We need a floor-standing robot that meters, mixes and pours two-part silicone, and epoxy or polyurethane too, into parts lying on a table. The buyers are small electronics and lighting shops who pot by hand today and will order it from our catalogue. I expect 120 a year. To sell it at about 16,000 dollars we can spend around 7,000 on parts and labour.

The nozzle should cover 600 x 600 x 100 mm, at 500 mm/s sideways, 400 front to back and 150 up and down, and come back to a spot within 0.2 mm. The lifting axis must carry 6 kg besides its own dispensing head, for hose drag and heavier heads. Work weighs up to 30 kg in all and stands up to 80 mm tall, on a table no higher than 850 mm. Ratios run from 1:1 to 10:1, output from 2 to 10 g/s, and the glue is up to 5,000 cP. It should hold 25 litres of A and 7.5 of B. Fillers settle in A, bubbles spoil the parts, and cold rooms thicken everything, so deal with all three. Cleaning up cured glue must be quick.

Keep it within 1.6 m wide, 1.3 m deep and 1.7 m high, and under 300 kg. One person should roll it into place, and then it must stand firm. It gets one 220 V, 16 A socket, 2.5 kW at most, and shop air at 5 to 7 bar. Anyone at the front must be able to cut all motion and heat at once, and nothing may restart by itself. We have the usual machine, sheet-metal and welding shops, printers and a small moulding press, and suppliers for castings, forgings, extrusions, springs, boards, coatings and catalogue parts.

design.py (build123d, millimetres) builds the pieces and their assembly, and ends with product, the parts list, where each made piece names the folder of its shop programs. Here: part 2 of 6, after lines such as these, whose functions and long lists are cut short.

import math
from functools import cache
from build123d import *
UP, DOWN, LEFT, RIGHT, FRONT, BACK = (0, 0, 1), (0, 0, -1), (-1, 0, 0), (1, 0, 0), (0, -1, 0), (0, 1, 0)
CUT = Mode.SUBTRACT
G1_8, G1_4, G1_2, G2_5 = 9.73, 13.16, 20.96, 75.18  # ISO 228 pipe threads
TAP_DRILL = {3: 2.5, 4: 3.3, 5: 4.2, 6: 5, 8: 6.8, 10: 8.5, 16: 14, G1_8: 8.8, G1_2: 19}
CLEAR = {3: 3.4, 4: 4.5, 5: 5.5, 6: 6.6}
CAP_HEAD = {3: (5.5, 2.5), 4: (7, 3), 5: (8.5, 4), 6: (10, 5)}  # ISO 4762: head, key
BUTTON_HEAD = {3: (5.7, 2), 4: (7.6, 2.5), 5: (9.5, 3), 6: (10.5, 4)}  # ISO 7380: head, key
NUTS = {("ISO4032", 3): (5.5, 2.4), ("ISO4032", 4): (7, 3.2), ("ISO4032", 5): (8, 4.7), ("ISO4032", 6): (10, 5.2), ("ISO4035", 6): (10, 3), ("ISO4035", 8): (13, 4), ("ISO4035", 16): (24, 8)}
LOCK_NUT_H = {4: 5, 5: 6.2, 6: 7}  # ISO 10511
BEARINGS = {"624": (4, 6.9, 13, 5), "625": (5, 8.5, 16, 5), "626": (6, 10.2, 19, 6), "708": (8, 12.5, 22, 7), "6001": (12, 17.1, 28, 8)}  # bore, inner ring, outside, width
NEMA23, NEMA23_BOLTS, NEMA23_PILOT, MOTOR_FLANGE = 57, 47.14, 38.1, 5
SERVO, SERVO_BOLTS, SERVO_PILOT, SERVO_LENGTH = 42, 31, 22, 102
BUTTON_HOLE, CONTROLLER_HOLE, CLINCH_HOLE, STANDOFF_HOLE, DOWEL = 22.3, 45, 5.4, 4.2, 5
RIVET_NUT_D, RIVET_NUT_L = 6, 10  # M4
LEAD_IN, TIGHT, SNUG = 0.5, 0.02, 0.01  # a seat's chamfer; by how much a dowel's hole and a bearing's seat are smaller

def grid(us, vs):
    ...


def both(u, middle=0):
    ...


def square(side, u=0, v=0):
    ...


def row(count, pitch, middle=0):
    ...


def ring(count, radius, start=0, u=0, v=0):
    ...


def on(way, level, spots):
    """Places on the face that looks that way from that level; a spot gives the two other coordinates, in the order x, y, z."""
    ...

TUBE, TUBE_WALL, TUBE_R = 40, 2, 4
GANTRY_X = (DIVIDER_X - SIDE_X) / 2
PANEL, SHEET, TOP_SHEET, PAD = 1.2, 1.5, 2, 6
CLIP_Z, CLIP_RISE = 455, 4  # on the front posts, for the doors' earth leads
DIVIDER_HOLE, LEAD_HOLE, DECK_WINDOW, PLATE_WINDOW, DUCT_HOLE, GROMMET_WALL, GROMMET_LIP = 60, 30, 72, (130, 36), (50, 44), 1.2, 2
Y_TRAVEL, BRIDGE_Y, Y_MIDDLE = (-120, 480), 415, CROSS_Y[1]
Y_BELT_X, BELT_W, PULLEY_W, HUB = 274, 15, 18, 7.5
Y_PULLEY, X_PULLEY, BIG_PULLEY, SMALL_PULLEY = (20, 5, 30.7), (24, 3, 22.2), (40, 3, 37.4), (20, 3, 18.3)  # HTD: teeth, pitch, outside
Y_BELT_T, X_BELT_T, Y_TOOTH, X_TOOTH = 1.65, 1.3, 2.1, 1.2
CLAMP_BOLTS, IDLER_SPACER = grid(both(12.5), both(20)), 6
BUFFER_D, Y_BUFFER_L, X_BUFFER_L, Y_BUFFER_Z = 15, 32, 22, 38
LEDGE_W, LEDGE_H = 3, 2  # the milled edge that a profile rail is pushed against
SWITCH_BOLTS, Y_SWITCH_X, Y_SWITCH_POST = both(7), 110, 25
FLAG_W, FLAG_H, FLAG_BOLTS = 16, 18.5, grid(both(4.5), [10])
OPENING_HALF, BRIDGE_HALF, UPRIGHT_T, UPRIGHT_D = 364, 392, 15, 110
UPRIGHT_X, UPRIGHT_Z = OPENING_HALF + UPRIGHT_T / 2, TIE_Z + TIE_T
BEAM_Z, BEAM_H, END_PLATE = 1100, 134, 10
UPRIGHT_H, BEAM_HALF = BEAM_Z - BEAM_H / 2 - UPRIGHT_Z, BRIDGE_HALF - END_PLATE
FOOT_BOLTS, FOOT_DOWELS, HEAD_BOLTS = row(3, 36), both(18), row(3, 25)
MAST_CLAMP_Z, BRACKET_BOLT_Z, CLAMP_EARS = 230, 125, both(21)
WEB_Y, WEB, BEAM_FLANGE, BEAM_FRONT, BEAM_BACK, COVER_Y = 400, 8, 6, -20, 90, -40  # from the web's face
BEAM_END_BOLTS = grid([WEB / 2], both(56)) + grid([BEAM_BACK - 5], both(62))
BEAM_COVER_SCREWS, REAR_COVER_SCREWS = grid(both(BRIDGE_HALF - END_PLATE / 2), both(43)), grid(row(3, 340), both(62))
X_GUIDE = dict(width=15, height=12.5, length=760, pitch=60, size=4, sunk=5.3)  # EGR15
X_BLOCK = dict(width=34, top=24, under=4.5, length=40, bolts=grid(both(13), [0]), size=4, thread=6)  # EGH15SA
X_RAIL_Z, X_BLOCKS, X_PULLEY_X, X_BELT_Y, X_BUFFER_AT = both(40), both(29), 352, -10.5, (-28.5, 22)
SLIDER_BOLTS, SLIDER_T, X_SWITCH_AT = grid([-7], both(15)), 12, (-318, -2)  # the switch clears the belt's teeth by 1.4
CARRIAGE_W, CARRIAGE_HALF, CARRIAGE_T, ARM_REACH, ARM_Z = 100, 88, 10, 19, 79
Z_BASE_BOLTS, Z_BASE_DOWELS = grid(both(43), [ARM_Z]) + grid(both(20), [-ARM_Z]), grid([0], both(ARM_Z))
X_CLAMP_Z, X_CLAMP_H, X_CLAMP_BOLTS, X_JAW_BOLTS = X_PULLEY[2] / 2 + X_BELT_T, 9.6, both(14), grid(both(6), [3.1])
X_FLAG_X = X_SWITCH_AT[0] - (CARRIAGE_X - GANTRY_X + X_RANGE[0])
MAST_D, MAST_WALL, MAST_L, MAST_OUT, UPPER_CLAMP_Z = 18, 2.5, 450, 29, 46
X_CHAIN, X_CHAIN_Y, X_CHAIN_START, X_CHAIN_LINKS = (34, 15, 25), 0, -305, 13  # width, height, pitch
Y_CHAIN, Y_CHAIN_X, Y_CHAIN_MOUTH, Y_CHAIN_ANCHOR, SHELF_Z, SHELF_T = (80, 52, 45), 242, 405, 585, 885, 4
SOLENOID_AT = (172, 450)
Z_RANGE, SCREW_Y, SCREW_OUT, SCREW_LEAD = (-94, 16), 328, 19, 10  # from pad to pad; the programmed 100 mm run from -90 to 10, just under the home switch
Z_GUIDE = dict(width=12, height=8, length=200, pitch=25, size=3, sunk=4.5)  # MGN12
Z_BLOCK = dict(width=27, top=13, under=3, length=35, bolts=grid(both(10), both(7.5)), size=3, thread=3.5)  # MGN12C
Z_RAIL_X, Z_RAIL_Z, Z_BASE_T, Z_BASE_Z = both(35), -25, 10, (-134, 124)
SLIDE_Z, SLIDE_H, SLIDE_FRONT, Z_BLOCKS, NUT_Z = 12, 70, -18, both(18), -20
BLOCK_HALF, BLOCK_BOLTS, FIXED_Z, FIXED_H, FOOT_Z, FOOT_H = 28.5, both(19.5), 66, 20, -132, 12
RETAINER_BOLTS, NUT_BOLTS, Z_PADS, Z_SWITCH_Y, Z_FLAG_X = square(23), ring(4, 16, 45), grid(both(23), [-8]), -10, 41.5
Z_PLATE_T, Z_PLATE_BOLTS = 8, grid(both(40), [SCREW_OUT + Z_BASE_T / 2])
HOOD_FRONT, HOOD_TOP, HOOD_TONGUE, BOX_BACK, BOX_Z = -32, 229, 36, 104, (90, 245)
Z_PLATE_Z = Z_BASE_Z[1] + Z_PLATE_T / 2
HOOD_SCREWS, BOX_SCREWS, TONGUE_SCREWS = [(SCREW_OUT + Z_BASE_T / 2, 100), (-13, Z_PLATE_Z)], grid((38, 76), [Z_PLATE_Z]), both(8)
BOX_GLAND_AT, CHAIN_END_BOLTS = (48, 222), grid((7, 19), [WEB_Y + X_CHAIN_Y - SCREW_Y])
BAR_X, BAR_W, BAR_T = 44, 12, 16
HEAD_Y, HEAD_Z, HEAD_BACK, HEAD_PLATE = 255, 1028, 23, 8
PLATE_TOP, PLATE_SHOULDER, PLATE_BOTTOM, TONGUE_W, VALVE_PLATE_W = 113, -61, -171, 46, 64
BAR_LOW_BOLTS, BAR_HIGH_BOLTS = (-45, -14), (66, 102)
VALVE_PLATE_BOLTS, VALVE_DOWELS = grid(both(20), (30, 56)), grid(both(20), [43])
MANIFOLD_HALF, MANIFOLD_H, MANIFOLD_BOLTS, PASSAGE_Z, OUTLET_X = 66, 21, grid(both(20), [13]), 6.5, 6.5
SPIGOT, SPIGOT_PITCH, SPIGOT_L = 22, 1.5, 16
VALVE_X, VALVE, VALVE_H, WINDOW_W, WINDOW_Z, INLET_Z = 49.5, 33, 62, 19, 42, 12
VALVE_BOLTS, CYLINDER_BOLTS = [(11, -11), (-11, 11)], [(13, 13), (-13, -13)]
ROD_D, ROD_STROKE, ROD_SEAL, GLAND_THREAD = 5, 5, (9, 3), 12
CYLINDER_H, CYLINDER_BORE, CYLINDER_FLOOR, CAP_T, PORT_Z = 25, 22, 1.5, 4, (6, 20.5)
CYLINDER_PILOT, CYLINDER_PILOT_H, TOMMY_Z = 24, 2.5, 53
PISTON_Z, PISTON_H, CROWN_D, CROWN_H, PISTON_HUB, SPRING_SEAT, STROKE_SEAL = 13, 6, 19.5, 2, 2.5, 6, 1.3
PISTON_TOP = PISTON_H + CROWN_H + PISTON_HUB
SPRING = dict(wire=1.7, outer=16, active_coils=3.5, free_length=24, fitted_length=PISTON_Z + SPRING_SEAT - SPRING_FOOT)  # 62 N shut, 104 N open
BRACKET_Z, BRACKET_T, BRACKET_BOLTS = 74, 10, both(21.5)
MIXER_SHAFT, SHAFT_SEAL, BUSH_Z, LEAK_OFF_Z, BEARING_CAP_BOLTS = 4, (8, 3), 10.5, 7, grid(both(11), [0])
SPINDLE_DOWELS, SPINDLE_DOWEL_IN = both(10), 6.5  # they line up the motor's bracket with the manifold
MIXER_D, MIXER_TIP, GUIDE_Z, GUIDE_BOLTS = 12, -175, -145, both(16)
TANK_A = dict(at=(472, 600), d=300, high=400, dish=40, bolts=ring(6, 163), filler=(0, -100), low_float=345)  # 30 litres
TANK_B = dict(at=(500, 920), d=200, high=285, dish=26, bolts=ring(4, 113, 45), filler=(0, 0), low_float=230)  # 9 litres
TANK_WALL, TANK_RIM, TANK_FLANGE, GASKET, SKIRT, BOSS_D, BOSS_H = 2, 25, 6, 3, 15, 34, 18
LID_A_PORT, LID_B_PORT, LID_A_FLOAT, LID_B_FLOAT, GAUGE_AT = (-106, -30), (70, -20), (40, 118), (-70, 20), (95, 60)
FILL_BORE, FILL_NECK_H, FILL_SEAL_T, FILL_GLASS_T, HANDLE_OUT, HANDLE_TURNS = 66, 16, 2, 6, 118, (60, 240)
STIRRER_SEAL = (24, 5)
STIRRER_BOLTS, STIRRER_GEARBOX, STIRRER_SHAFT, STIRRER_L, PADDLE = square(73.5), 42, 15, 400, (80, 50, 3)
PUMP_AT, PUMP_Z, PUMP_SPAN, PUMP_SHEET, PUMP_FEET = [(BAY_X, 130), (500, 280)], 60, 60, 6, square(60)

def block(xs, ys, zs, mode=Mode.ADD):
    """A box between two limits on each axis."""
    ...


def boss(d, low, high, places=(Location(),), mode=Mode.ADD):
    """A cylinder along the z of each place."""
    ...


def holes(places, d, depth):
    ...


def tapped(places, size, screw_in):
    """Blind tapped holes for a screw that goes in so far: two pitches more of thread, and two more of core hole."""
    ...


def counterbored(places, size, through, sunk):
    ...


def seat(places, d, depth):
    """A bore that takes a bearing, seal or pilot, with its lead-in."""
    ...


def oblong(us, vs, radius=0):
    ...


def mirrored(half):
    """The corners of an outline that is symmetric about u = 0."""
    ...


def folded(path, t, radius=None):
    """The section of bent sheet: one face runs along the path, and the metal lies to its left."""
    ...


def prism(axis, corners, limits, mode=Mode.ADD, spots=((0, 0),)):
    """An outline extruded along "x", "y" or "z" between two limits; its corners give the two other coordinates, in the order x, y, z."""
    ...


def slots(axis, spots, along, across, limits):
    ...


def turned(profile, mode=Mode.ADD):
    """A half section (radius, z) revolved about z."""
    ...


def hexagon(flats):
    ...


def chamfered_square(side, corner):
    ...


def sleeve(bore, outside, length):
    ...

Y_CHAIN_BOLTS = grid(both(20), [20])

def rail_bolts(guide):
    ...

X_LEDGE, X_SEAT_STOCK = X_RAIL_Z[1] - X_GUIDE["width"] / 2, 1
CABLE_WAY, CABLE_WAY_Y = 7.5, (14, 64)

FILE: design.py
def beam_section(stock=0):
    """An H with a screw rib along each rear edge, and a ledge for each rail. As extruded, it has stock on the rails' seats."""
    top, under, land = BEAM_H / 2, BEAM_H / 2 - BEAM_FLANGE, X_LEDGE + X_GUIDE["width"]
    rail_seat = [(-LEDGE_H, X_LEDGE + stock / 2, 0), (-stock, X_LEDGE + stock / 2, 0), (-stock, land, 0), (0, land, 0)] if stock else [(-LEDGE_H, X_LEDGE, 0), (0, X_LEDGE, 0)]
    half = [(0, X_LEDGE - LEDGE_W, 0), (-LEDGE_H, X_LEDGE - LEDGE_W, 0), *rail_seat, (0, under, 2), (BEAM_FRONT, under, 1), (BEAM_FRONT, top, 1), (BEAM_BACK, top, 1), (BEAM_BACK, top - 10, 1),
            (BEAM_BACK - 10, top - 10, 1), (BEAM_BACK - 10, under, 2), (WEB, under, 2)]
    return half + [(y, -z, r) for y, z, r in reversed(half)]


X_CHAIN_BOLTS = grid((X_CHAIN_START + 8, X_CHAIN_START + 24), [X_CHAIN_Y])
X_SLIDER_BOLTS = [(X_PULLEY_X + u, v) for u, v in SLIDER_BOLTS]
BEAM_LEAD_HOLE, X_LEAD_HOLE = (X_CHAIN_START - 38, 28), (X_SWITCH_AT[0] + 30, X_SWITCH_AT[1])
BEAM_NOTCH, BEAM_EARTH_AT = OPENING_HALF + UPRIGHT_T, (-220, -22)


def make_beam():
    """About the middle of the web's front face."""
    with BuildPart() as part:
        prism("x", beam_section(), both(BEAM_HALF))
        holes(on(FRONT, 0, grid(rail_bolts(X_GUIDE), X_RAIL_Z) + square(NEMA23_BOLTS, -X_PULLEY_X) + X_SLIDER_BOLTS + [BEAM_EARTH_AT]), 4, WEB)
        holes(on(FRONT, 0, [X_LEAD_HOLE]), 8, WEB)
        holes(on(FRONT, 0, [(X_SWITCH_AT[0] + u, X_SWITCH_AT[1]) for u in SWITCH_BOLTS]), 3, WEB)
        holes(on(FRONT, 0, [(-X_PULLEY_X, 0)]), NEMA23_PILOT + 0.1, WEB)
        slots("y", [(X_PULLEY_X, 0)], 28, 16.2, (0, WEB))
        feet = grid(both(UPRIGHT_X), [BRIDGE_Y - WEB_Y + y for y in HEAD_BOLTS])
        holes(on(DOWN, -BEAM_H / 2, feet), CLEAR[6], BEAM_FLANGE)
        holes(on(UP, BEAM_H / 2, feet), 11, BEAM_FLANGE + 2)  # for the driver
        tapped(on(UP, BEAM_H / 2, X_CHAIN_BOLTS), 3, 6)
        holes(on(UP, BEAM_H / 2, [BEAM_LEAD_HOLE]), LEAD_HOLE, BEAM_FLANGE)
        prism("z", oblong((BEAM_NOTCH, BEAM_NOTCH + 20), CABLE_WAY_Y, 5), (-BEAM_H / 2, BEAM_FLANGE - BEAM_H / 2), CUT)  # opens the way from the duct to 10.5
        holes(on(BACK, BEAM_BACK, REAR_COVER_SCREWS), 3, 7)
        holes(on(BACK, BEAM_BACK, REAR_COVER_SCREWS), TAP_DRILL[3], 8)
        for way in (LEFT, RIGHT):
            tapped(on(way, way[0] * BEAM_HALF, BEAM_END_BOLTS), 4, 10.5)
    return part.part


def end_plate(side):
    """x = 0 lies on the beam's end."""
    way = RIGHT if side > 0 else LEFT
    with BuildPart() as part:
        block((0, side * END_PLATE), (COVER_Y + TOP_SHEET, BEAM_BACK), both(BEAM_H / 2))
        counterbored(on(way, side * END_PLATE, BEAM_END_BOLTS), 4, END_PLATE, 4.5)
        holes(on(way, side * END_PLATE, [X_BUFFER_AT]), 5, END_PLATE)
        tapped(on(FRONT, COVER_Y + TOP_SHEET, [(side * END_PLATE / 2, z) for _, z in BEAM_COVER_SCREWS[:2]]), 4, 6)
        if side > 0:
            prism("x", [(CABLE_WAY_Y[0], -BEAM_H / 2), (CABLE_WAY_Y[1], -BEAM_H / 2), (CABLE_WAY_Y[1], -25, 6), (CABLE_WAY_Y[0], -25, 6)], (0, CABLE_WAY), CUT)  # from the duct into the beam
            holes(on(way, END_PLATE, [(WEB + SLIDER_T / 2, 0)]), CLEAR[4], END_PLATE)
            holes(on(way, END_PLATE, [(BRIDGE_Y - WEB_Y + y, UPPER_CLAMP_Z) for y in CLAMP_EARS]), 5, END_PLATE)
    return part.part


def make_left_end_plate():
    return end_plate(-1)


def make_right_end_plate():
    return end_plate(1)


def make_beam_cover():
    with BuildPart() as part:
        prism("y", oblong(both(BRIDGE_HALF), both(BEAM_H / 2), 1), (0, TOP_SHEET))
        holes(on(FRONT, 0, BEAM_COVER_SCREWS), CLEAR[4], TOP_SHEET)
    return part.part


def make_beam_rear_cover():
    with BuildPart() as part:
        prism("y", oblong(both(BRIDGE_HALF), both(BEAM_H / 2), 1), (0, SHEET))
        holes(on(FRONT, 0, REAR_COVER_SCREWS), CLEAR[3], SHEET)
        holes(on(FRONT, 0, [(-X_PULLEY_X, 0)]), NEMA23, SHEET)  # the motor's brake stands out here
        slots("y", grid(row(6, 12, -X_PULLEY_X + 70), [0]), 5, 60, (0, SHEET))
    return part.part


SLIDER_END, SLIDER_NOSE = 21, 4.5


def make_x_idler_slider():
    """Behind the web, about the idler's axis; its nose runs in the web's slot."""
    with BuildPart() as part:
        prism("y", oblong((-20, SLIDER_END), both(22), 2), (0, SLIDER_T))
        prism("y", oblong(both(9), both(8), 7), (-SLIDER_NOSE, 0))
        slots("y", SLIDER_BOLTS, 12, CLEAR[4], (0, SLIDER_T))
        holes(on(BACK, SLIDER_T, [(0, 0)]), 5, SLIDER_T + SLIDER_NOSE)
        tapped(on(RIGHT, SLIDER_END, [(SLIDER_T / 2, 0)]), 4, 10)
    return part.part


CARRIAGE_BLOCK_BOLTS = [(x + v, z + u) for x in X_BLOCKS for z in X_RAIL_Z for u, v in X_BLOCK["bolts"]]
CARRIAGE_CLAMP_BOLTS = grid(X_CLAMP_BOLTS, [X_CLAMP_Z + X_CLAMP_H / 2])


def make_x_carriage():
    """About the middle of its back; its two arms reach round the beam's cover."""
    with BuildPart() as part:
        block(both(CARRIAGE_W / 2), (-ARM_REACH, 0), both(CARRIAGE_HALF))
        block(both(CARRIAGE_W / 2), (-ARM_REACH, -CARRIAGE_T), both(BEAM_H / 2 + 3), CUT)
        counterbored(on(FRONT, -CARRIAGE_T, CARRIAGE_BLOCK_BOLTS + CARRIAGE_CLAMP_BOLTS), 4, CARRIAGE_T, 4.5)
        tapped(on(FRONT, -ARM_REACH, Z_BASE_BOLTS), 5, 11.5)
        holes(on(FRONT, -ARM_REACH, Z_BASE_DOWELS), DOWEL - TIGHT, ARM_REACH)
        holes(on(BACK, 0, [(X_FLAG_X - u, X_SWITCH_AT[1] - v) for u, v in FLAG_BOLTS]), 3, CARRIAGE_T)
    return part.part


def make_x_belt_block():
    """z = 0 lies on the belt's back, y = 0 on the carriage."""
    with BuildPart() as part:
        block(both(20), (0, 22), (0, X_CLAMP_H))
        tapped(on(FRONT, 0, grid(X_CLAMP_BOLTS, [X_CLAMP_H / 2])), 4, 6.5)
        holes(on(UP, X_CLAMP_H, X_JAW_BOLTS), 3, X_CLAMP_H)
    return part.part


JAW_T = 6


def make_x_belt_jaw():
    with BuildPart() as part:
        block(both(20), (0.2, 22), (-JAW_T, 0))
        block(both(20), (5.8, 22), (-X_BELT_T, 0), CUT)
        slots("z", grid(row(12, X_PULLEY[1]), [16]), 2, 20, (-X_BELT_T - X_TOOTH, 0))
        holes(on(UP, 0, X_JAW_BOLTS), CLEAR[3], JAW_T)
    return part.part


def make_mast_cap():
    r = MAST_D / 2 - MAST_WALL + 0.3
    with BuildPart() as part:
        turned([(0, 2), (MAST_D / 2, 2, 1.5), (MAST_D / 2, 0), (r, 0), (r, -9), (r - 0.8, -10), (0, -10)])
    return part.part


def make_mast():
    return sleeve(MAST_D - 2 * MAST_WALL, MAST_D, MAST_L)


CLAMP_FOOT, CLAMP_HALF, CLAMP_SCREW_X = 8, 14, 44


def make_mast_clamp():
    """A slit clamp; x = 0 is its foot."""
    with BuildPart() as part:
        prism("z", [(0, -27), (CLAMP_FOOT, -27), (CLAMP_FOOT, -CLAMP_HALF, 2.6), (50, -CLAMP_HALF, 2), (50, CLAMP_HALF, 2), (CLAMP_FOOT, CLAMP_HALF, 2.6), (CLAMP_FOOT, 27), (0, 27)], both(9))
        holes(on(UP, 9, [(MAST_OUT, 0)]), MAST_D, 18)
        block((MAST_OUT, 50), both(2), both(9), CUT)
        holes(on(RIGHT, CLAMP_FOOT, grid(CLAMP_EARS, [0])), CLEAR[5], CLAMP_FOOT)
        holes(on(FRONT, -CLAMP_HALF, [(CLAMP_SCREW_X, 0)]), 4, 2 * CLAMP_HALF)
        counterbored(on(FRONT, -CLAMP_HALF, [(CLAMP_SCREW_X, 0)]), 4, CLAMP_HALF, 4.5)
    return part.part


SHELF_LEFT = GANTRY_X + BRIDGE_HALF
SHELF_CHAIN_BOLTS = [(Y_CHAIN_X + u, Y_CHAIN_MOUTH + v) for u, v in Y_CHAIN_BOLTS]
SOLENOID_BOLTS = grid(both(16, SOLENOID_AT[0]), [SOLENOID_AT[1] + 25])


def make_chain_shelf():
    """On the right upright; carries the big chain's moving end and the solenoid valve. Its origin is on its top, at the upright's middle."""
    leg = UPRIGHT_Z + BRACKET_BOLT_Z - SHELF_Z
    with BuildPart() as part:
        prism("y", folded([(152, 0), (0, 0), (0, leg - 14)], SHELF_T), (-32, 85))
        holes(on(RIGHT, SHELF_T, grid(CLAMP_EARS, [leg])), CLEAR[5], SHELF_T)
        holes(on(UP, 0, [(x - SHELF_LEFT, y - BRIDGE_Y) for x, y in SHELF_CHAIN_BOLTS + SOLENOID_BOLTS]), 4, SHELF_T)
    return part.part


# ================================================================ Z axis: every piece about the ball screw's line
Z_RAIL_BOLTS = grid(Z_RAIL_X, [Z_RAIL_Z + z for z in rail_bolts(Z_GUIDE)])
SLIDE_BLOCK_BOLTS = [(x + u, z + v) for x in Z_RAIL_X for z in Z_BLOCKS for u, v in Z_BLOCK["bolts"]]
SLIDE_BACK, FIXED_FRONT, FOOT_FRONT = SCREW_OUT - Z_BLOCK["top"], -25, HOOD_FRONT + SHEET
HEAD_OVER_SLIDE = HEAD_Z - BEAM_Z - SLIDE_Z
BLOCK_UNDER_HEAD, RETAINER_T, Z_SPACER, SLIDE_SUNK = 17, 3, 4, 11
BEARING_PROUD = 0.3  # the outer rings stand out of their block, so that the retainer clamps them
BEARING_TOP = FIXED_Z + FIXED_H + BEARING_PROUD


def make_z_base():
    with BuildPart() as part:
        block(both(CARRIAGE_W / 2), (SCREW_OUT, SCREW_OUT + Z_BASE_T), Z_BASE_Z)
        holes(on(FRONT, SCREW_OUT, Z_RAIL_BOLTS), 3, Z_BASE_T)
        holes(on(FRONT, SCREW_OUT, grid(BLOCK_BOLTS, (FIXED_Z + FIXED_H / 2, FOOT_Z + FOOT_H / 2))), 4, Z_BASE_T)
        counterbored(on(FRONT, SCREW_OUT, Z_BASE_BOLTS), 5, Z_BASE_T, 5.5)
        holes(on(FRONT, SCREW_OUT, Z_BASE_DOWELS), DOWEL + 0.05, Z_BASE_T)
        tapped(on(UP, Z_BASE_Z[1], Z_PLATE_BOLTS), 5, 8)
        for way in (LEFT, RIGHT):
            tapped(on(way, way[0] * CARRIAGE_W / 2, HOOD_SCREWS[:1]), 3, 4.5)
    return part.part


def make_z_bearing_block():
    with BuildPart() as part:
        block(both(BLOCK_HALF), (FIXED_FRONT, SCREW_OUT), (0, FIXED_H))
        seat(on(UP, FIXED_H, [(0, 0)]), BEARINGS["708"][2], 2 * BEARINGS["708"][3] - BEARING_PROUD)
        holes(on(UP, FIXED_H, [(0, 0)]), 18, FIXED_H)
        tapped(on(UP, FIXED_H, RETAINER_BOLTS), 3, 5)
        counterbored(on(FRONT, FIXED_FRONT, grid(BLOCK_BOLTS, [FIXED_H / 2])), 4, SCREW_OUT - FIXED_FRONT, SCREW_OUT - FIXED_FRONT - BLOCK_UNDER_HEAD)
        tapped(on(RIGHT, BLOCK_HALF, [(Z_SWITCH_Y, FIXED_H / 2 + z) for z in SWITCH_BOLTS]), 3, 5)
    return part.part


def make_bearing_retainer():
    with BuildPart() as part:
        prism("z", oblong(both(17), both(17), 4), (0, RETAINER_T))
        holes(on(UP, RETAINER_T, [(0, 0)]), 18, RETAINER_T)
        holes(on(UP, RETAINER_T, RETAINER_BOLTS), CLEAR[3], RETAINER_T)
    return part.part


def make_z_spacer():
    return sleeve(8.1, 12, Z_SPACER)


def make_z_foot_block():
    with BuildPart() as part:
        block(both(BLOCK_HALF), (FOOT_FRONT, SCREW_OUT), (0, FOOT_H))
        seat(on(UP, FOOT_H, [(0, 0)]), BEARINGS["626"][2] - SNUG, BEARINGS["626"][3])
        holes(on(UP, FOOT_H, [(0, 0)]), 16, FOOT_H)
        counterbored(on(FRONT, FOOT_FRONT, grid(BLOCK_BOLTS, [FOOT_H / 2])), 4, SCREW_OUT - FOOT_FRONT, SCREW_OUT - FOOT_FRONT - BLOCK_UNDER_HEAD)
        tapped(on(FRONT, FOOT_FRONT, grid(TONGUE_SCREWS, [FOOT_H / 2])), 3, 4.5)
    return part.part


Z_LEAD_HOLE, Z_EARTH_AT = (39, 6), (-20, 48)


def make_z_motor_plate():
    with BuildPart() as part:
        prism("z", oblong(both(CARRIAGE_W / 2), (-NEMA23 / 2, BOX_BACK - SHEET), 3), both(Z_PLATE_T / 2))
        top = Z_PLATE_T / 2
        seat(on(UP, top, [(0, 0)]), NEMA23_PILOT + 0.05, Z_PLATE_T)
        holes(on(UP, top, square(NEMA23_BOLTS) + [Z_EARTH_AT]), 4, Z_PLATE_T)
        holes(on(UP, top, Z_PLATE_BOLTS), CLEAR[5], Z_PLATE_T)
        holes(on(UP, top, CHAIN_END_BOLTS), 3, Z_PLATE_T)
        holes(on(UP, top, [Z_LEAD_HOLE]), 10, Z_PLATE_T)
        for way in (LEFT, RIGHT):
            tapped(on(way, way[0] * CARRIAGE_W / 2, [(y, 0) for y, _ in HOOD_SCREWS[1:] + BOX_SCREWS]), 3, 4.5)
    return part.part


def make_z_slide():
    """Its rib holds the ball nut, whose flange lies in the arch below."""
    with BuildPart() as part:
        prism("z", mirrored([(CARRIAGE_W / 2, SLIDE_FRONT), (CARRIAGE_W / 2, SLIDE_BACK), (18, SLIDE_BACK), (18, SCREW_OUT - 2)]), both(SLIDE_H / 2))
        block(both(20.5), (SLIDE_FRONT, SCREW_OUT), (-SLIDE_H / 2, NUT_Z), CUT)
        holes(on(DOWN, NUT_Z, [(0, 0)]), 24.2, 26)
        holes(on(UP, SLIDE_H / 2, [(0, 0)]), 14, SLIDE_H)
        tapped(on(DOWN, NUT_Z, NUT_BOLTS), 4, 10)
        counterbored(on(FRONT, SLIDE_FRONT, SLIDE_BLOCK_BOLTS), 3, SLIDE_BACK - SLIDE_FRONT, SLIDE_SUNK)
        tapped(on(FRONT, SLIDE_FRONT, grid(both(BAR_X), [HEAD_OVER_SLIDE + z for z in BAR_HIGH_BOLTS])), 4, 10.5)
        tapped(on(UP, SLIDE_H / 2, [(Z_FLAG_X + u, Z_SWITCH_Y + v) for u, v in FLAG_BOLTS]), 3, 4.5)
    return part.part


def make_slide_bar():
    """Carries the head plate past the hood's tongue; levels as on the head."""
    with BuildPart() as part:
        block(both(BAR_W / 2), (0, BAR_T), (PLATE_SHOULDER + 6, PLATE_TOP))
        holes(on(FRONT, 0, grid([0], BAR_LOW_BOLTS)), 4, BAR_T)
        holes(on(FRONT, 0, grid([0], BAR_HIGH_BOLTS)), CLEAR[4], BAR_T)
    return part.part


def make_z_hood():
    half, back, bend = CARRIAGE_W / 2 + SHEET, SCREW_OUT + Z_BASE_T, 2 * SHEET
    with BuildPart() as part:
        prism("z", folded([(-half, back), (-half, HOOD_FRONT), (half, HOOD_FRONT), (half, back)], SHEET), (FIXED_Z, HOOD_TOP - bend))
        prism("x", folded([(back, HOOD_TOP), (HOOD_FRONT, HOOD_TOP), (HOOD_FRONT, FIXED_Z)], SHEET), both(half - bend))
        prism("y", [(-HOOD_TONGUE, FOOT_Z, 3), (HOOD_TONGUE, FOOT_Z, 3), (HOOD_TONGUE, FIXED_Z), (-HOOD_TONGUE, FIXED_Z)], (HOOD_FRONT, FOOT_FRONT))
        holes(on(RIGHT, half, HOOD_SCREWS), CLEAR[3], 2 * half)
        holes(on(FRONT, HOOD_FRONT, grid(TONGUE_SCREWS, [FOOT_Z + FOOT_H / 2])), CLEAR[3], SHEET)
    return part.part


def make_z_rear_box():
    """Closes the hood from behind and takes the small chain's leads. Its window reaches down to the motor plate, as the chain bends in it at the far right."""
    half, front, bend, (low, high) = CARRIAGE_W / 2 + SHEET, SCREW_OUT + Z_BASE_T + 0.5, 2 * SHEET, BOX_Z
    with BuildPart() as part:
        prism("z", folded([(half, front), (half, BOX_BACK), (-half, BOX_BACK), (-half, front)], SHEET), (low, high - bend))
        prism("x", folded([(BOX_BACK, low), (BOX_BACK, high), (front, high), (front, HOOD_TOP + 0.5)], SHEET), both(half - bend))
        holes(on(RIGHT, half, BOX_SCREWS), CLEAR[3], 2 * half)
        prism("x", oblong(both(X_CHAIN[0] / 2 + 1, CHAIN_END_BOLTS[0][1]), (Z_PLATE_Z + Z_PLATE_T / 2, Z_PLATE_Z + 16 + X_CHAIN[1] / 2 + 1), 2), (half - SHEET, half), CUT)
        holes(on(LEFT, -half, [BOX_GLAND_AT]), 16.5, SHEET)
    return part.part


# ================================================================ head
PLATE_FRONT = HEAD_BACK + HEAD_PLATE


def make_head_plate():
    """y = 0 is its face."""
    with BuildPart() as part:
        prism("y", mirrored([(TONGUE_W / 2, PLATE_BOTTOM, 2), (TONGUE_W / 2, PLATE_SHOULDER, 6), (CARRIAGE_W / 2, PLATE_SHOULDER, 2), (CARRIAGE_W / 2, PLATE_TOP, 2)]), (0, HEAD_PLATE))
        counterbored(on(FRONT, 0, grid(both(BAR_X), BAR_LOW_BOLTS + BAR_HIGH_BOLTS)), 4, HEAD_PLATE, 4.5)
        spare = grid(both(19.5), (-48, -22)) + grid(row(4, 10.5), [PLATE_BOTTOM + 5])  # for other valves and guides
        holes(on(FRONT, 0, VALVE_PLATE_BOLTS + grid(GUIDE_BOLTS, [GUIDE_Z]) + spare), 4, HEAD_PLATE)
        holes(on(FRONT, 0, VALVE_DOWELS), DOWEL - TIGHT, HEAD_PLATE)
    return part.part


VALVE_BACK_BOLTS = MANIFOLD_BOLTS + grid(BRACKET_BOLTS, [BRACKET_Z + BRACKET_T / 2])
VALVE_BACK_DOWELS = grid(SPINDLE_DOWELS, (MANIFOLD_BOLTS[0][1], BRACKET_Z + BRACKET_T / 2))


def make_valve_plate():
    with BuildPart() as part:
        prism("y", oblong(both(VALVE_PLATE_W / 2), (0, PLATE_TOP), 2), (0, HEAD_PLATE))
        counterbored(on(FRONT, 0, VALVE_PLATE_BOLTS), 4, HEAD_PLATE, 4.5)
        holes(on(FRONT, 0, VALVE_DOWELS), DOWEL + 0.05, HEAD_PLATE)
        holes(on(FRONT, 0, VALVE_BACK_DOWELS), DOWEL - TIGHT, HEAD_PLATE)
        holes(on(FRONT, 0, grid(both(10), [VALVE_DOWELS[0][1]])), 3, HEAD_PLATE)
        counterbored(on(BACK, HEAD_PLATE, VALVE_BACK_BOLTS), 4, HEAD_PLATE, 4.5)
    return part.part


def make_motor_bracket():
    with BuildPart() as part:
        prism("z", [(-26.5, -22, 2), (26.5, -22, 2), (26.5, HEAD_BACK), (-26.5, HEAD_BACK)], (0, BRACKET_T))
        seat(on(UP, BRACKET_T, [(0, 0)]), SERVO_PILOT + 0.05, 3)
        holes(on(UP, BRACKET_T, [(0, 0)]), 16, BRACKET_T)
        holes(on(UP, BRACKET_T, square(SERVO_BOLTS)), 3, BRACKET_T)
        tapped(on(BACK, HEAD_BACK, grid(BRACKET_BOLTS, [BRACKET_T / 2])), 4, 8.5)
        holes(on(BACK, HEAD_BACK, grid(SPINDLE_DOWELS, [BRACKET_T / 2])), DOWEL + 0.05, SPINDLE_DOWEL_IN + 1)
    return part.part


MANIFOLD_VALVE_BOLTS = [(x + u, v) for x in both(VALVE_X) for u, v in VALVE_BOLTS]
FACE_RING, FACE_GROOVE, RING_GROOVE, SPIGOT_NECK = (12, 1.5), 16.2, 1.15, 19.5
SPIGOT_RELIEF = [(SPIGOT_NECK / 2, 0), (SPIGOT_NECK / 2, -2), (SPIGOT / 2, -4.5)]

def make_manifold():
    """A and B run in from the two valves and leave the outlet side by side, with the shaft between them.
    The shaft's seals lie flush in the outlet's face, so that no mixed glue stands in the manifold; bearing and bush sit in one bore."""
    neck = SPIGOT_NECK / 2
    with BuildPart() as part:
        prism("z", mirrored([(20, -21), (28, -17, 8), (MANIFOLD_HALF, -17, 1), (MANIFOLD_HALF, HEAD_BACK, 1)]), (0, MANIFOLD_H))
        turned([(0, 0), *SPIGOT_RELIEF, (SPIGOT / 2, -11.75), (neck, -13), (neck, -SPIGOT_L), (0, -SPIGOT_L)])
        seat(on(UP, MANIFOLD_H, [(0, 0)]), *BEARINGS["624"][2:])
        holes(on(UP, MANIFOLD_H, [(0, 0)]), SHAFT_SEAL[0], MANIFOLD_H - BUSH_Z)
        seat(on(DOWN, -SPIGOT_L, [(0, 0)]), SHAFT_SEAL[0], 2 * SHAFT_SEAL[1])
        holes(on(BACK, HEAD_BACK, [(0, LEAK_OFF_Z)]), 3, HEAD_BACK)  # what passes the seals runs off here, under bush and bearing
        holes(on(DOWN, 0, [(0, HEAD_BACK - 4)]), 3, LEAK_OFF_Z)  # and drips out behind the nut
        holes(on(UP, MANIFOLD_H, [(0, 0)]), MIXER_SHAFT + 0.4, MANIFOLD_H + SPIGOT_L)
        tapped(on(UP, MANIFOLD_H, BEARING_CAP_BOLTS), 3, 4)
        valves = on(UP, MANIFOLD_H, grid(both(VALVE_X), [0]))
        holes(valves, FACE_GROOVE, RING_GROOVE)
        boss(FACE_RING[0], -RING_GROOVE, 0, valves)
        holes(valves, 7, MANIFOLD_H - PASSAGE_Z)
        for way in (LEFT, RIGHT):
            holes(on(way, way[0] * MANIFOLD_HALF, [(0, PASSAGE_Z)]), 6, MANIFOLD_HALF - OUTLET_X + 1)
            tapped(on(way, way[0] * MANIFOLD_HALF, [(0, PASSAGE_Z)]), 8, 8)
            with Locations(on(way, way[0] * (OUTLET_X - 1), [(0, PASSAGE_Z)])):
                Cone(0, 3, 1.8, align=(Align.CENTER, Align.CENTER, Align.MAX), mode=CUT)  # the drill's point
        holes(on(DOWN, -SPIGOT_L, grid(both(OUTLET_X), [0])), 3, SPIGOT_L + PASSAGE_Z)
        counterbored(on(DOWN, 0, MANIFOLD_VALVE_BOLTS), 4, MANIFOLD_H, 4.5)
        tapped(on(BACK, HEAD_BACK, MANIFOLD_BOLTS), 4, 8.5)
        holes(on(BACK, HEAD_BACK, VALVE_BACK_DOWELS[::2]), DOWEL + 0.05, SPINDLE_DOWEL_IN + 1)
    return part.part


GLAND_SEAT, GLAND_FLATS, GLAND_NECK = 28, 13, 10.4  # a 13 mm socket, 18 outside, enters the window from above


def make_valve_body():
    """The inlet is on its +x side."""
    with BuildPart() as part:
        prism("z", oblong(both(VALVE / 2), both(VALVE / 2), 1), (0, VALVE_H))
        block(both(WINDOW_W / 2), both(VALVE / 2), (WINDOW_Z, VALVE_H), CUT)
        holes(on(UP, VALVE_H, [(0, 0)]), CYLINDER_PILOT + 0.05, CYLINDER_PILOT_H + 0.5)
        window = on(UP, WINDOW_Z, [(0, 0)])
        holes(window, GLAND_THREAD, 6.5)
        holes(window, GLAND_THREAD - 1, 8.5)
        holes(window, ROD_SEAL[0], WINDOW_Z - GLAND_SEAT)
        holes(window, 7.5, WINDOW_Z - 6)
        holes(window, ROD_D + 0.4, WINDOW_Z)
        seat(on(DOWN, 0, [(0, 0)]), *ROD_SEAL)
        holes(on(RIGHT, VALVE / 2, [(0, INLET_Z)]), 5, VALVE / 2)
        tapped(on(RIGHT, VALVE / 2, [(0, INLET_Z)]), G1_8, 6)
        tapped(on(DOWN, 0, VALVE_BOLTS), 4, 8.5)
        tapped(on(UP, VALVE_H, CYLINDER_BOLTS), 3, 6)
    return part.part


def make_gland():
    """Screwed down on the window's floor, it holds the upper lip seal; z = 0 is under its head."""
    nose, thread = GLAND_SEAT + ROD_SEAL[1] - WINDOW_Z, GLAND_THREAD / 2
    with BuildPart() as part:
        prism("z", hexagon(GLAND_FLATS), (0, 5))
        turned([(0, 0), (GLAND_NECK / 2, 0), (GLAND_NECK / 2, -2), (thread, -2), (thread, -4.8), (thread - 0.7, -5.5), (4.4, -5.5), (4.4, nose), (0, nose)])
        holes(on(UP, 5, [(0, 0)]), ROD_D + 0.1, 5 - nose)
    return part.part


ROD_SHOULDER, ROD_WAIST, ROD_WAIST_D, ROD_NECK = VALVE_H + PISTON_Z + SPRING_SEAT, (5.5, 13), 3, 2.3
ROD_TIP, ROD_RAMP, ROD_TOP = -3, 2, ROD_SHOULDER + PISTON_TOP - SPRING_SEAT - 0.2
ROD_RELIEF = (ROD_SHOULDER, ROD_SHOULDER + 1)


def make_valve_rod():
    """Shut, its head sits in the lower lip seal; pushed down, its waist lets the glue pass. A ramp leads the head back into the lip."""
    r, top = ROD_D / 2, ROD_TOP
    with BuildPart() as part:
        turned([(0, ROD_TIP), (r - 0.4, ROD_TIP), (r, ROD_TIP + 1), (r, ROD_SHOULDER), (1.5, ROD_SHOULDER), (1.5, top - 0.3), (1.2, top), (0, top)])
        turned([(r, ROD_WAIST[0] - ROD_RAMP), (r, ROD_WAIST[1]), (ROD_WAIST_D / 2, ROD_WAIST[1]), (ROD_WAIST_D / 2, ROD_WAIST[0])], CUT)
        turned(oblong((ROD_NECK / 2, r), ROD_RELIEF), CUT)
        holes(on(FRONT, -r, [(0, TOMMY_Z)]), 2, ROD_D)  # in the window: a pin holds the rod while the piston is screwed on
    return part.part


PISTON_RING, PISTON_ROOT, PISTON_GROOVE, PISTON_RECESS, PISTON_FLATS = (18, 2), 18.45, both(1.35, PISTON_H / 2), 16.5, 7  # the ring is squeezed 11% and greased


def make_piston():
    """The crown gives the spring its length and leaves the upper port open. The hexagon hub takes a socket, lengthens the rod's thread, and meets the cap before the ring can reach the upper port."""
    r = CYLINDER_BORE / 2 - 0.05
    with BuildPart() as part:
        turned([(0, 0), (r - 0.3, 0), (r, 0.3), (r, PISTON_H), (0, PISTON_H)])
        boss(CROWN_D, PISTON_H, PISTON_H + CROWN_H)
        prism("z", hexagon(PISTON_FLATS), (PISTON_H + CROWN_H, PISTON_TOP))
        boss(3, 0, PISTON_TOP, mode=CUT)
        turned(oblong((PISTON_ROOT / 2, r), PISTON_GROOVE), CUT)
        holes(on(DOWN, 0, [(0, 0)]), PISTON_RECESS, SPRING_SEAT)
    return part.part


CAP_RING = (22.5, 1.5)


def make_cylinder():
    with BuildPart() as part:
        prism("z", oblong(both(VALVE / 2), both(VALVE / 2), 1.5), (0, CYLINDER_H))
        boss(CYLINDER_PILOT, -CYLINDER_PILOT_H, 0)
        top = on(UP, CYLINDER_H, [(0, 0)])
        holes(top, 26.2, RING_GROOVE)
        seat(on(UP, CYLINDER_H - RING_GROOVE, [(0, 0)]), CYLINDER_BORE, CYLINDER_H - RING_GROOVE - PISTON_Z + ROD_STROKE)
        holes(top, 17, CYLINDER_H - CYLINDER_FLOOR)
        holes(top, ROD_SEAL[0], CYLINDER_H - CYLINDER_FLOOR + ROD_SEAL[1])
        holes(top, ROD_D + 0.4, CYLINDER_H + CYLINDER_PILOT_H)
        holes(on(UP, CYLINDER_H, CYLINDER_BOLTS), CLEAR[3], CYLINDER_H)
        ports = on(RIGHT, VALVE / 2, grid([0], PORT_Z))
        holes(ports, 5, 3.6)
        holes(ports, TAP_DRILL[5], 4.85)
        holes(ports, 2, 9)
    return part.part


CAP_BOSS = 4


def make_cylinder_cap():
    with BuildPart() as part:
        prism("z", oblong(both(VALVE / 2), both(VALVE / 2), 1.5), (0, CAP_T))
        boss(12, CAP_T, CAP_T + CAP_BOSS)
        holes(on(UP, CAP_T + CAP_BOSS, [(0, 0)]), 6, CAP_T + CAP_BOSS)
        holes(on(UP, CAP_T, CYLINDER_BOLTS), CLEAR[3], CAP_T)
    return part.part


KNOB_Z, KNOB_H, STROKE_NECK = 17.5, 20, 4.6


def stroke_screw(knob):
    """Its tip stops the piston, and so sets the suck-back."""
    r = knob / 2
    with BuildPart() as part:
        turned([(0, 0), (2.3, 0), (3, 0.7), (3, KNOB_Z - 2), (STROKE_NECK / 2, KNOB_Z - 2), (STROKE_NECK / 2, KNOB_Z), (r - 2, KNOB_Z), (r - 2, KNOB_Z + 9), (r, KNOB_Z + 10), (r, KNOB_Z + KNOB_H), (0, KNOB_Z + KNOB_H)])
    return part.part


def make_stroke_screw_a():
    return stroke_screw(19)


def make_stroke_screw_b():
    return stroke_screw(14)


def make_valve_spring():
    return sleeve(SPRING["outer"] - 2 * SPRING["wire"], SPRING["outer"], SPRING["fitted_length"])


MIXER_SHAFT_Z, SHAFT_TOP_D, SHAFT_TRACK, SHAFT_POINT = (-30, 57), 5, 3.96, 2
PIN_Z, DRIVE_PIN, BAYONET_TURN = -25, (1.5, 8), 60
MIXER_BEARING_Z = MANIFOLD_H - BEARINGS["624"][3]


def make_mixer_shaft():
    """It hangs by its shoulder on the bearing, which slips over the seals' track. Its point leads into seals and element, and a cross pin drives and carries the element."""
    (low, high), track, top = MIXER_SHAFT_Z, SHAFT_TRACK / 2, SHAFT_TOP_D / 2
    with BuildPart() as part:
        turned([(0, low), (1, low), (track, low + SHAFT_POINT), (track, MIXER_BEARING_Z), (MIXER_SHAFT / 2, MIXER_BEARING_Z), (MIXER_SHAFT / 2, MANIFOLD_H), (top, MANIFOLD_H),
                (top, high - LEAD_IN), (top - LEAD_IN, high), (0, high)])
        holes(on(RIGHT, top, [(0, PIN_Z)]), DRIVE_PIN[0], SHAFT_TOP_D)
    return part.part


def make_shaft_bush():
    return sleeve(MIXER_SHAFT, SHAFT_SEAL[0] + 0.03, 4)


BEARING_CAP_H = 8


def make_bearing_cap():
    """Holds the bearing's outer ring in the manifold."""
    with BuildPart() as part:
        prism("z", oblong(both(15), both(9), 3), (0, BEARING_CAP_H))
        holes(on(DOWN, 0, [(0, 0)]), 10, BEARING_CAP_H)
        holes(on(DOWN, 0, BEARING_CAP_BOLTS), CLEAR[3], BEARING_CAP_H)
    return part.part


NUT_TOP, NUT_THREAD_END, NUT_BOTTOM, NUT_FLATS, NUT_BORE, BELL_FLANGE = -3, -14, -28, 27, 18, 2
NUT_SHOULDER, NUT_CONE = -SPIGOT_L - BELL_FLANGE, [(11, NUT_BOTTOM), (16, NUT_BOTTOM + 7)]


def make_mixer_nut():
    with BuildPart() as part:
        prism("z", hexagon(NUT_FLATS), (NUT_BOTTOM, NUT_TOP))
        turned([*NUT_CONE, (NUT_CONE[1][0], NUT_BOTTOM)], CUT)
        boss(SPIGOT, NUT_THREAD_END, NUT_TOP, mode=CUT)
        boss(SPIGOT + 0.4, NUT_SHOULDER, NUT_THREAD_END, mode=CUT)  # thread relief
        boss(NUT_BORE, NUT_BOTTOM, NUT_SHOULDER, mode=CUT)
    return part.part


GUIDE_FRONT = -12


def make_tube_guide():
    with BuildPart() as part:
        prism("z", [(-21.5, GUIDE_FRONT, 2), (21.5, GUIDE_FRONT, 2), (21.5, PLATE_FRONT), (-21.5, PLATE_FRONT)], both(6))
        seat(on(UP, 6, [(0, 0)]), MIXER_D + 0.3, 12)
        counterbored(on(FRONT, GUIDE_FRONT, grid(GUIDE_BOLTS, [0])), 4, PLATE_FRONT - GUIDE_FRONT, 4.5)
        holes(on(FRONT, GUIDE_FRONT, [(0, 0)]), 3, -GUIDE_FRONT)
    return part.part


# ================================================================ glue supply
def tank_shell(tank):
    return sleeve(tank["d"] - 2 * TANK_WALL, tank["d"], tank["high"])


def dish_path(tank):
    """The outside of a tank's bottom, from its hole to its rim."""
    return [(14, 0), (30, 0), (tank["d"] / 2, tank["dish"]), (tank["d"] / 2, tank["dish"] + SKIRT)]


DISH_RADIUS = 10


def tank_bottom(tank):
    with BuildPart() as part:
        turned(folded(dish_path(tank), TANK_WALL, DISH_RADIUS))
    return part.part


def tank_ring(tank, bore, thickness, hole):
    with BuildPart() as part:
        boss(tank["d"] + 2 * TANK_RIM, 0, thickness)
        holes(on(UP, thickness, [(0, 0)]), bore, thickness)
        holes(on(UP, thickness, tank["bolts"]), hole, thickness)
    return part.part


def make_tank_a_shell():
    return tank_shell(TANK_A)


def make_tank_b_shell():
    return tank_shell(TANK_B)


def make_tank_a_bottom():
    return tank_bottom(TANK_A)


def make_tank_b_bottom():
    return tank_bottom(TANK_B)


def make_tank_a_flange():
    return tank_ring(TANK_A, TANK_A["d"] + 0.2, TANK_FLANGE, 6)


def make_tank_b_flange():
    return tank_ring(TANK_B, TANK_B["d"] + 0.2, TANK_FLANGE, 6)


def make_tank_a_gasket():
    return tank_ring(TANK_A, TANK_A["d"] - 2, GASKET, 7)


def make_tank_b_gasket():
    return tank_ring(TANK_B, TANK_B["d"] - 2, GASKET, 7)


def tank_lid(tank, port, float_switch, stirred):
    with BuildPart() as part:
        boss(tank["d"] + 2 * TANK_RIM, 0, TANK_FLANGE)
        holes(on(UP, TANK_FLANGE, tank["bolts"]), 7, TANK_FLANGE)
        holes(on(UP, TANK_FLANGE, [port]), G1_2, TANK_FLANGE)
        holes(on(UP, TANK_FLANGE, [float_switch]), 10, TANK_FLANGE)
        holes(on(UP, TANK_FLANGE, [tank["filler"]]), FILL_BORE, TANK_FLANGE)
        if stirred:
            holes(on(UP, TANK_FLANGE, [GAUGE_AT]), G1_8, TANK_FLANGE)
            holes(on(UP, TANK_FLANGE, [(0, 0)]), STIRRER_SHAFT + 3, TANK_FLANGE)
            seat(on(UP, TANK_FLANGE, [(0, 0)]), *STIRRER_SEAL)  # its floor holds the seal against the vacuum
            holes(on(UP, TANK_FLANGE, STIRRER_BOLTS), 6, TANK_FLANGE)
    return part.part


def make_tank_a_lid():
    return tank_lid(TANK_A, LID_A_PORT, LID_A_FLOAT, True)


def make_tank_b_lid():
    return tank_lid(TANK_B, LID_B_PORT, LID_B_FLOAT, False)


def make_outlet_boss():
    with BuildPart() as part:
        turned([(G1_2 / 2, -BOSS_H), (BOSS_D / 2 - 1, -BOSS_H), (BOSS_D / 2, 1 - BOSS_H), (BOSS_D / 2, 0), (13.9, 0), (13.9, TANK_WALL), (G1_2 / 2, TANK_WALL)])
    return part.part


STIRRER_TUBE, STIRRER_PIN = 20, 14


def make_stirrer_shaft():
    """A tube that hangs from z = 0 on the gearmotor's shaft."""
    with BuildPart() as part:
        boss(STIRRER_TUBE, -STIRRER_L, 0)
        boss(STIRRER_SHAFT, -STIRRER_L, 0, mode=CUT)
        holes(on(UP, 0, [(0, 0)]), STIRRER_SHAFT + 0.2, 32)
        holes(on(FRONT, -STIRRER_TUBE / 2, [(0, -STIRRER_PIN)]), CLEAR[5], STIRRER_TUBE)
    return part.part


def make_paddle():
    with BuildPart() as part:
        prism("y", [(0, 0), (PADDLE[0], 12, 10), (PADDLE[0], 12 + PADDLE[1], 10), (0, PADDLE[1])], both(PADDLE[2] / 2))
    return part.part


PUMP_PILOT = 42


def make_pump_bracket():
    """The pump is screwed to its +x leg and the geared motor to the other."""
    with BuildPart() as part:
        prism("y", folded([(-PUMP_SPAN, PUMP_Z + 38), (-PUMP_SPAN, 0), (PUMP_SPAN, 0), (PUMP_SPAN, PUMP_Z + 38)], PUMP_SHEET), both(42))
        holes(on(RIGHT, PUMP_SPAN, [(0, PUMP_Z)]), PUMP_PILOT + 0.4, 2 * PUMP_SPAN)
        holes(on(RIGHT, PUMP_SPAN, square(NEMA23_BOLTS, 0, PUMP_Z)), 6, PUMP_SHEET)
        holes(on(LEFT, -PUMP_SPAN, square(NEMA23_BOLTS, 0, PUMP_Z)), CLEAR[5], PUMP_SHEET)
        holes(on(UP, PUMP_SHEET, PUMP_FEET), CLEAR[6], PUMP_SHEET)
    return part.part


# ================================================================ standard parts
def shank(size, length):
    tip = 0.12 * size
    return [(0, -length), (size / 2 - tip, -length), (size / 2, tip - length), (size / 2, 0)]


@cache
def make_screw(standard, size, length):
    with BuildPart() as part:
        if standard == "ISO4762":
            head, key = CAP_HEAD[size]
            turned(shank(size, length) + [(head / 2, 0), (head / 2, 0.9 * size), (0.45 * head, size), (0, size)])
            prism("z", hexagon(key), (0.45 * size, size), CUT)
        elif standard == "ISO7380":
            (head, key), high = BUTTON_HEAD[size], 0.55 * size
            turned(shank(size, length) + [(head / 2, 0), (head / 2, 0.15 * high), (0.45 * head, 0.42 * high), (0.34 * head, 0.78 * high), (0.23 * head, high), (0, high)])
            prism("z", hexagon(key), (0.35 * high, high), CUT)
        elif standard == "ISO10642":
            turned(shank(size, length)[:-1] + [(size / 2, -0.62 * size), (1.12 * size, 0), (0, 0)])
            prism("z", hexagon(BUTTON_HEAD[size][1]), (-0.44 * size, 0), CUT)
        else:
            turned(shank(size, length) + [(0, 0)])
            prism("z", hexagon(size / 2), (-0.39 * length, 0), CUT)
    return part.part


def hex_nut(bore, flats, high):
    with BuildPart() as part:
        prism("z", hexagon(flats), (0, high))
        boss(bore, 0, high, mode=CUT)
    return part.part


def make_nut(standard, size):
    return hex_nut(size, *NUTS[standard, size])


def make_wing_nut():
    with BuildPart() as part:
        turned([(0, 0), (6, 0), (4.8, 7.8), (0, 7.8)])
        prism("y", mirrored([(5, 2.8), (15, 10, 2), (15, 15.6, 3), (9, 15.6, 2), (4, 7.8)]), both(1.2))
        boss(6, 0, 16, mode=CUT)
    return part.part


def make_lock_nut(size):
    flats, high = NUTS["ISO4032", size]
    with BuildPart() as part:
        prism("z", hexagon(flats), (0, high))
        boss(flats - 0.6, high, LOCK_NUT_H[size])  # collar with the nylon ring
        boss(size, 0, LOCK_NUT_H[size], mode=CUT)
    return part.part


def make_rivet_nut():
    """Set flush in the tube's wall."""
    with BuildPart() as part:
        boss(RIVET_NUT_D + TIGHT, -RIVET_NUT_L, 0)
        boss(4, -RIVET_NUT_L, 0, mode=CUT)
        boss(CLEAR[4], -TUBE_WALL, 0, mode=CUT)
    return part.part


def make_cable_clip():
    with BuildPart() as part:
        block(both(6), both(6), (0, 1.5))
        prism("y", [(-3, 1.5), (3, 1.5), (3, CLIP_RISE + 3, 2.5), (-3, CLIP_RISE + 3, 2.5)], both(3))
        holes(on(BACK, 3, [(0, CLIP_RISE)]), 3, 6)
    return part.part


def make_earth_stud():
    with BuildPart() as part:
        turned([(0, 0), (2, 0), (2, 9.5), (1.55, 10), (0, 10)])
    return part.part


def make_grommet(long, wide, radius, sheet):
    """A rubber channel round a hole's edge; the sheet lies under z = 0."""
    def grown(by):
        return oblong(both(long / 2 + by), both(wide / 2 + by), radius + by)

    with BuildPart() as part:
        prism("z", grown(0), (-sheet, 0))
        for lip in ((0, GROMMET_WALL), (-sheet - GROMMET_WALL, -sheet)):
            prism("z", grown(GROMMET_LIP), lip)
        prism("z", grown(-GROMMET_WALL), (-sheet - GROMMET_WALL, GROMMET_WALL), CUT)
    return part.part


def make_clinch_nut():
    with BuildPart() as part:
        turned([(2, -0.9), (CLINCH_HOLE / 2, -0.9), (CLINCH_HOLE / 2, 0), (3.95, 0), (3.95, 2), (2, 2)])
    return part.part


def make_dowel(length):
    r = DOWEL / 2
    with BuildPart() as part:
        turned([(0, 0), (r - 0.5, 0), (r, 0.5), (r, length - 0.5), (r - 0.5, length), (0, length)])
    return part.part


def make_inner_ring(kind):
    bore, inner, _, width = BEARINGS[kind]
    return sleeve(bore, inner, width)


def make_outer_ring(kind):
    _, inner, outside, width = BEARINGS[kind]
    return sleeve(inner + 0.1, outside, width)


def make_o_ring(bore, cord):
    with BuildPart() as part:
        Torus((bore + cord) / 2, cord / 2)
    return part.part


def make_lip_seal(shaft, outside, high):
    r, s = outside / 2, shaft / 2
    with BuildPart() as part:
        turned([(s + 0.1, 0), (r, 0), (r, high), (r - 0.6, high), (r - 0.6, high / 2), (s + 0.6, high / 2), (s + 0.6, high), (s - 0.08, high), (s - 0.08, 0.7 * high)])
    return part.part


def make_standoff(size, length, flats, stud):
    with BuildPart() as part:
        prism("z", hexagon(flats), (0, length))
        boss(size, -stud, 0)
        holes(on(UP, length, [(0, 0)]), size, 9)
    return part.part


def make_buffer(length):
    with BuildPart() as part:
        turned([(0, -8), (2.5, -8), (2.5, 0), (BUFFER_D / 2, 0), (BUFFER_D / 2, length, 1), (0, length)])
    return part.part


def make_rubber_pad():
    with BuildPart() as part:
        boss(10, -3, 0)
    return part.part


# ================================================================ bought: guides, drives, chains
def rail_section(guide, play=0.0):
    w, h, waist = guide["width"] / 2 + play, guide["height"], guide["width"] / 12
    return mirrored([(w, 0), (w, 0.4 * h + play), (w - waist, 0.52 * h + play), (w - waist, 0.66 * h - play), (w, 0.78 * h - play), (w, h + play)])


def make_rail(guide):
    """Along y, standing on z = 0."""
    with BuildPart() as part:
        prism("y", rail_section(guide), both(guide["length"] / 2))
        counterbored(on(UP, guide["height"], grid([0], rail_bolts(guide))), guide["size"], guide["height"], guide["sunk"])
    return part.part


def make_runner(guide, runner):
    half, long, top = runner["width"] / 2, runner["length"] / 2, runner["top"]
    with BuildPart() as part:
        block(both(half), both(0.68 * long), (runner["under"], top))
        block(both(half - 0.5), both(long), (runner["under"], top - 0.5))  # end caps with wipers
        prism("y", rail_section(guide, 0.03), both(long), CUT)
        holes(on(UP, top, runner["bolts"]), runner["size"], runner["thread"])
    return part.part


def stepper_body(length, top=0):
    """Adds a 57 mm stepper behind the level top, with the room for its rotor."""
    prism("z", chamfered_square(NEMA23, 2), (top - MOTOR_FLANGE, top))
    prism("z", chamfered_square(NEMA23, 16), (top - length, top - MOTOR_FLANGE))
    boss(35, top - length + 10, top - 10, mode=CUT)


def make_stepper(length, brake=0):
    """NEMA 23; the shaft leaves along +z."""
    with BuildPart() as part:
        stepper_body(length)
        boss(NEMA23_PILOT, 0, 1.6)
        if brake:
            boss(54, -length - brake, -length)
        boss(8.1, 4 - length, 1.6, mode=CUT)
        holes(on(UP, 0, square(NEMA23_BOLTS)), 5, MOTOR_FLANGE)
    return part.part


def make_stepper_rotor(length, shaft):
    with BuildPart() as part:
        boss(8, 5 - length, shaft)
        boss(34, 10.1 - length, -10.1)
        block((3.5, 4), both(4), (2, shaft), CUT)
    return part.part


def toothed_wheel(pulley):
    teeth, pitch, outside = pulley
    boss(outside, *both(PULLEY_W / 2))
    boss(0.58 * pitch, *both(PULLEY_W / 2), [Pos(u, v) for u, v in ring(teeth, outside / 2 - 0.12 * pitch)], CUT)
    for side in (-1, 1):
        boss(outside + 5, side * (PULLEY_W / 2 - 1), side * PULLEY_W / 2)


GRUB_Z = (PULLEY_W + HUB) / 2


def hub_size(pulley):
    return min(pulley[2], 24)


def make_pulley(pulley, bore):
    with BuildPart() as part:
        toothed_wheel(pulley)
        boss(hub_size(pulley), PULLEY_W / 2, PULLEY_W / 2 + HUB)
        boss(bore, -PULLEY_W, PULLEY_W, mode=CUT)
        boss(4, 0, hub_size(pulley), on(RIGHT, 0, [(0, GRUB_Z)]), CUT)
    return part.part


def make_idler(pulley):
    with BuildPart() as part:
        toothed_wheel(pulley)
        boss(14, *both(PULLEY_W / 2), mode=CUT)
        for side in (-1, 1):
            boss(BEARINGS["625"][2] - SNUG, side * IDLER_SPACER / 2, side * PULLEY_W / 2, mode=CUT)
    return part.part


def make_belt(first, second, span, thickness):
    """Round a pulley at the origin and another at x = span."""
    with BuildPart() as part:
        for out, mode in ((thickness, Mode.ADD), (0, CUT)):
            a, b = first[2] / 2 + out, second[2] / 2 + out
            s = (a - b) / span
            c = math.sqrt(1 - s * s)
            with BuildSketch():
                with BuildLine():
                    ThreePointArc((a * s, a * c), (-a, 0), (a * s, -a * c))
                    Line((a * s, -a * c), (span + b * s, -b * c))
                    ThreePointArc((span + b * s, -b * c), (span + b, 0), (span + b * s, b * c))
                    Line((span + b * s, b * c), (a * s, a * c))
                make_face()
            extrude(amount=BELT_W / 2, both=True, mode=mode)
    return part.part


def make_coupling(outside, length, lower, upper):
    """A flexible coupling with a clamp hub at each end."""
    r, half, neck = outside / 2, length / 2, max(lower, upper) / 2 + 1.5
    side = [(r, -half), (r, -3), (neck, -3), (neck, -2), (r, -2), (r, 2), (neck, 2), (neck, 3), (r, 3), (r, half)]
    with BuildPart() as part:
        turned([(lower / 2, -half), *side, (upper / 2, half), (upper / 2, -1.5), (lower / 2, -1.5)])
    return part.part


BALL_SCREW, NUT_FLANGE = 12, 10
SCREW_SHOULDER = BEARING_TOP - 2 * BEARINGS["708"][3]
LOCK_NUT_Z = BEARING_TOP + Z_SPACER


def make_ball_screw():
    """Bought with its ends turned."""
    foot = FOOT_Z + FOOT_H
    with BuildPart() as part:
        boss(BEARINGS["626"][0], foot - 8, foot + 1)
        boss(BALL_SCREW, foot + 1, SCREW_SHOULDER)
        boss(BEARINGS["708"][0], SCREW_SHOULDER, LOCK_NUT_Z + 6)
        boss(6, LOCK_NUT_Z + 6, LOCK_NUT_Z + 18)
    return part.part


def make_ball_nut():
    with BuildPart() as part:
        boss(40, -NUT_FLANGE, 0)
        block(both(20), both(15), (-NUT_FLANGE, 0), Mode.INTERSECT)
        boss(24, 0, 25)
        boss(BALL_SCREW + 0.06, -NUT_FLANGE, 25, mode=CUT)
        holes(on(UP, 0, NUT_BOLTS), CLEAR[4], NUT_FLANGE)
    return part.part


def make_home_switch():
    with BuildPart() as part:
        block(both(10), both(6.5), (0, 3))
        block(both(3.5), both(6.5), (3, 15))
        block(both(3.5), both(2.5), (3, 15), CUT)
        holes(on(UP, 3, grid(SWITCH_BOLTS, [0])), CLEAR[3], 3)
    return part.part


def make_chain(chain, links, bolts, size, stand=0):
    """Straight links of a drag chain from x = 0, on z = 0; the first is open on top and takes the screws."""
    width, high, pitch = chain
    side, bar, length = width / 10, high / 7, links * pitch
    with BuildPart() as part:
        block((0, length), both(width / 2 - side / 3), (stand, stand + high))
        for way in (FRONT, BACK):
            boss(0.95 * high, -side / 3, 0, on(way, way[1] * width / 2, grid(row(links, pitch, length / 2), [stand + high / 2]))) if high < pitch else block((0, 12), (0, way[1] * width / 2), (0, high))
        block((0, length), both(width / 2 - side), (stand + bar, stand + high - bar), CUT)
        block((0, max(u for u, _ in bolts) + 6), both(width / 2 - side), (stand + bar, stand + high), CUT)
        if links > 1:
            prism("z", oblong(both(pitch / 6), both(width / 2 - side)), (stand + bar, stand + high), CUT, grid(row(links, pitch, length / 2)[1:], [0]))
        if stand:
            block((0, length), both(width / 2 - side), (0, stand))
        holes(on(UP, stand + bar, bolts), CLEAR[size], stand + bar)
    return part.part
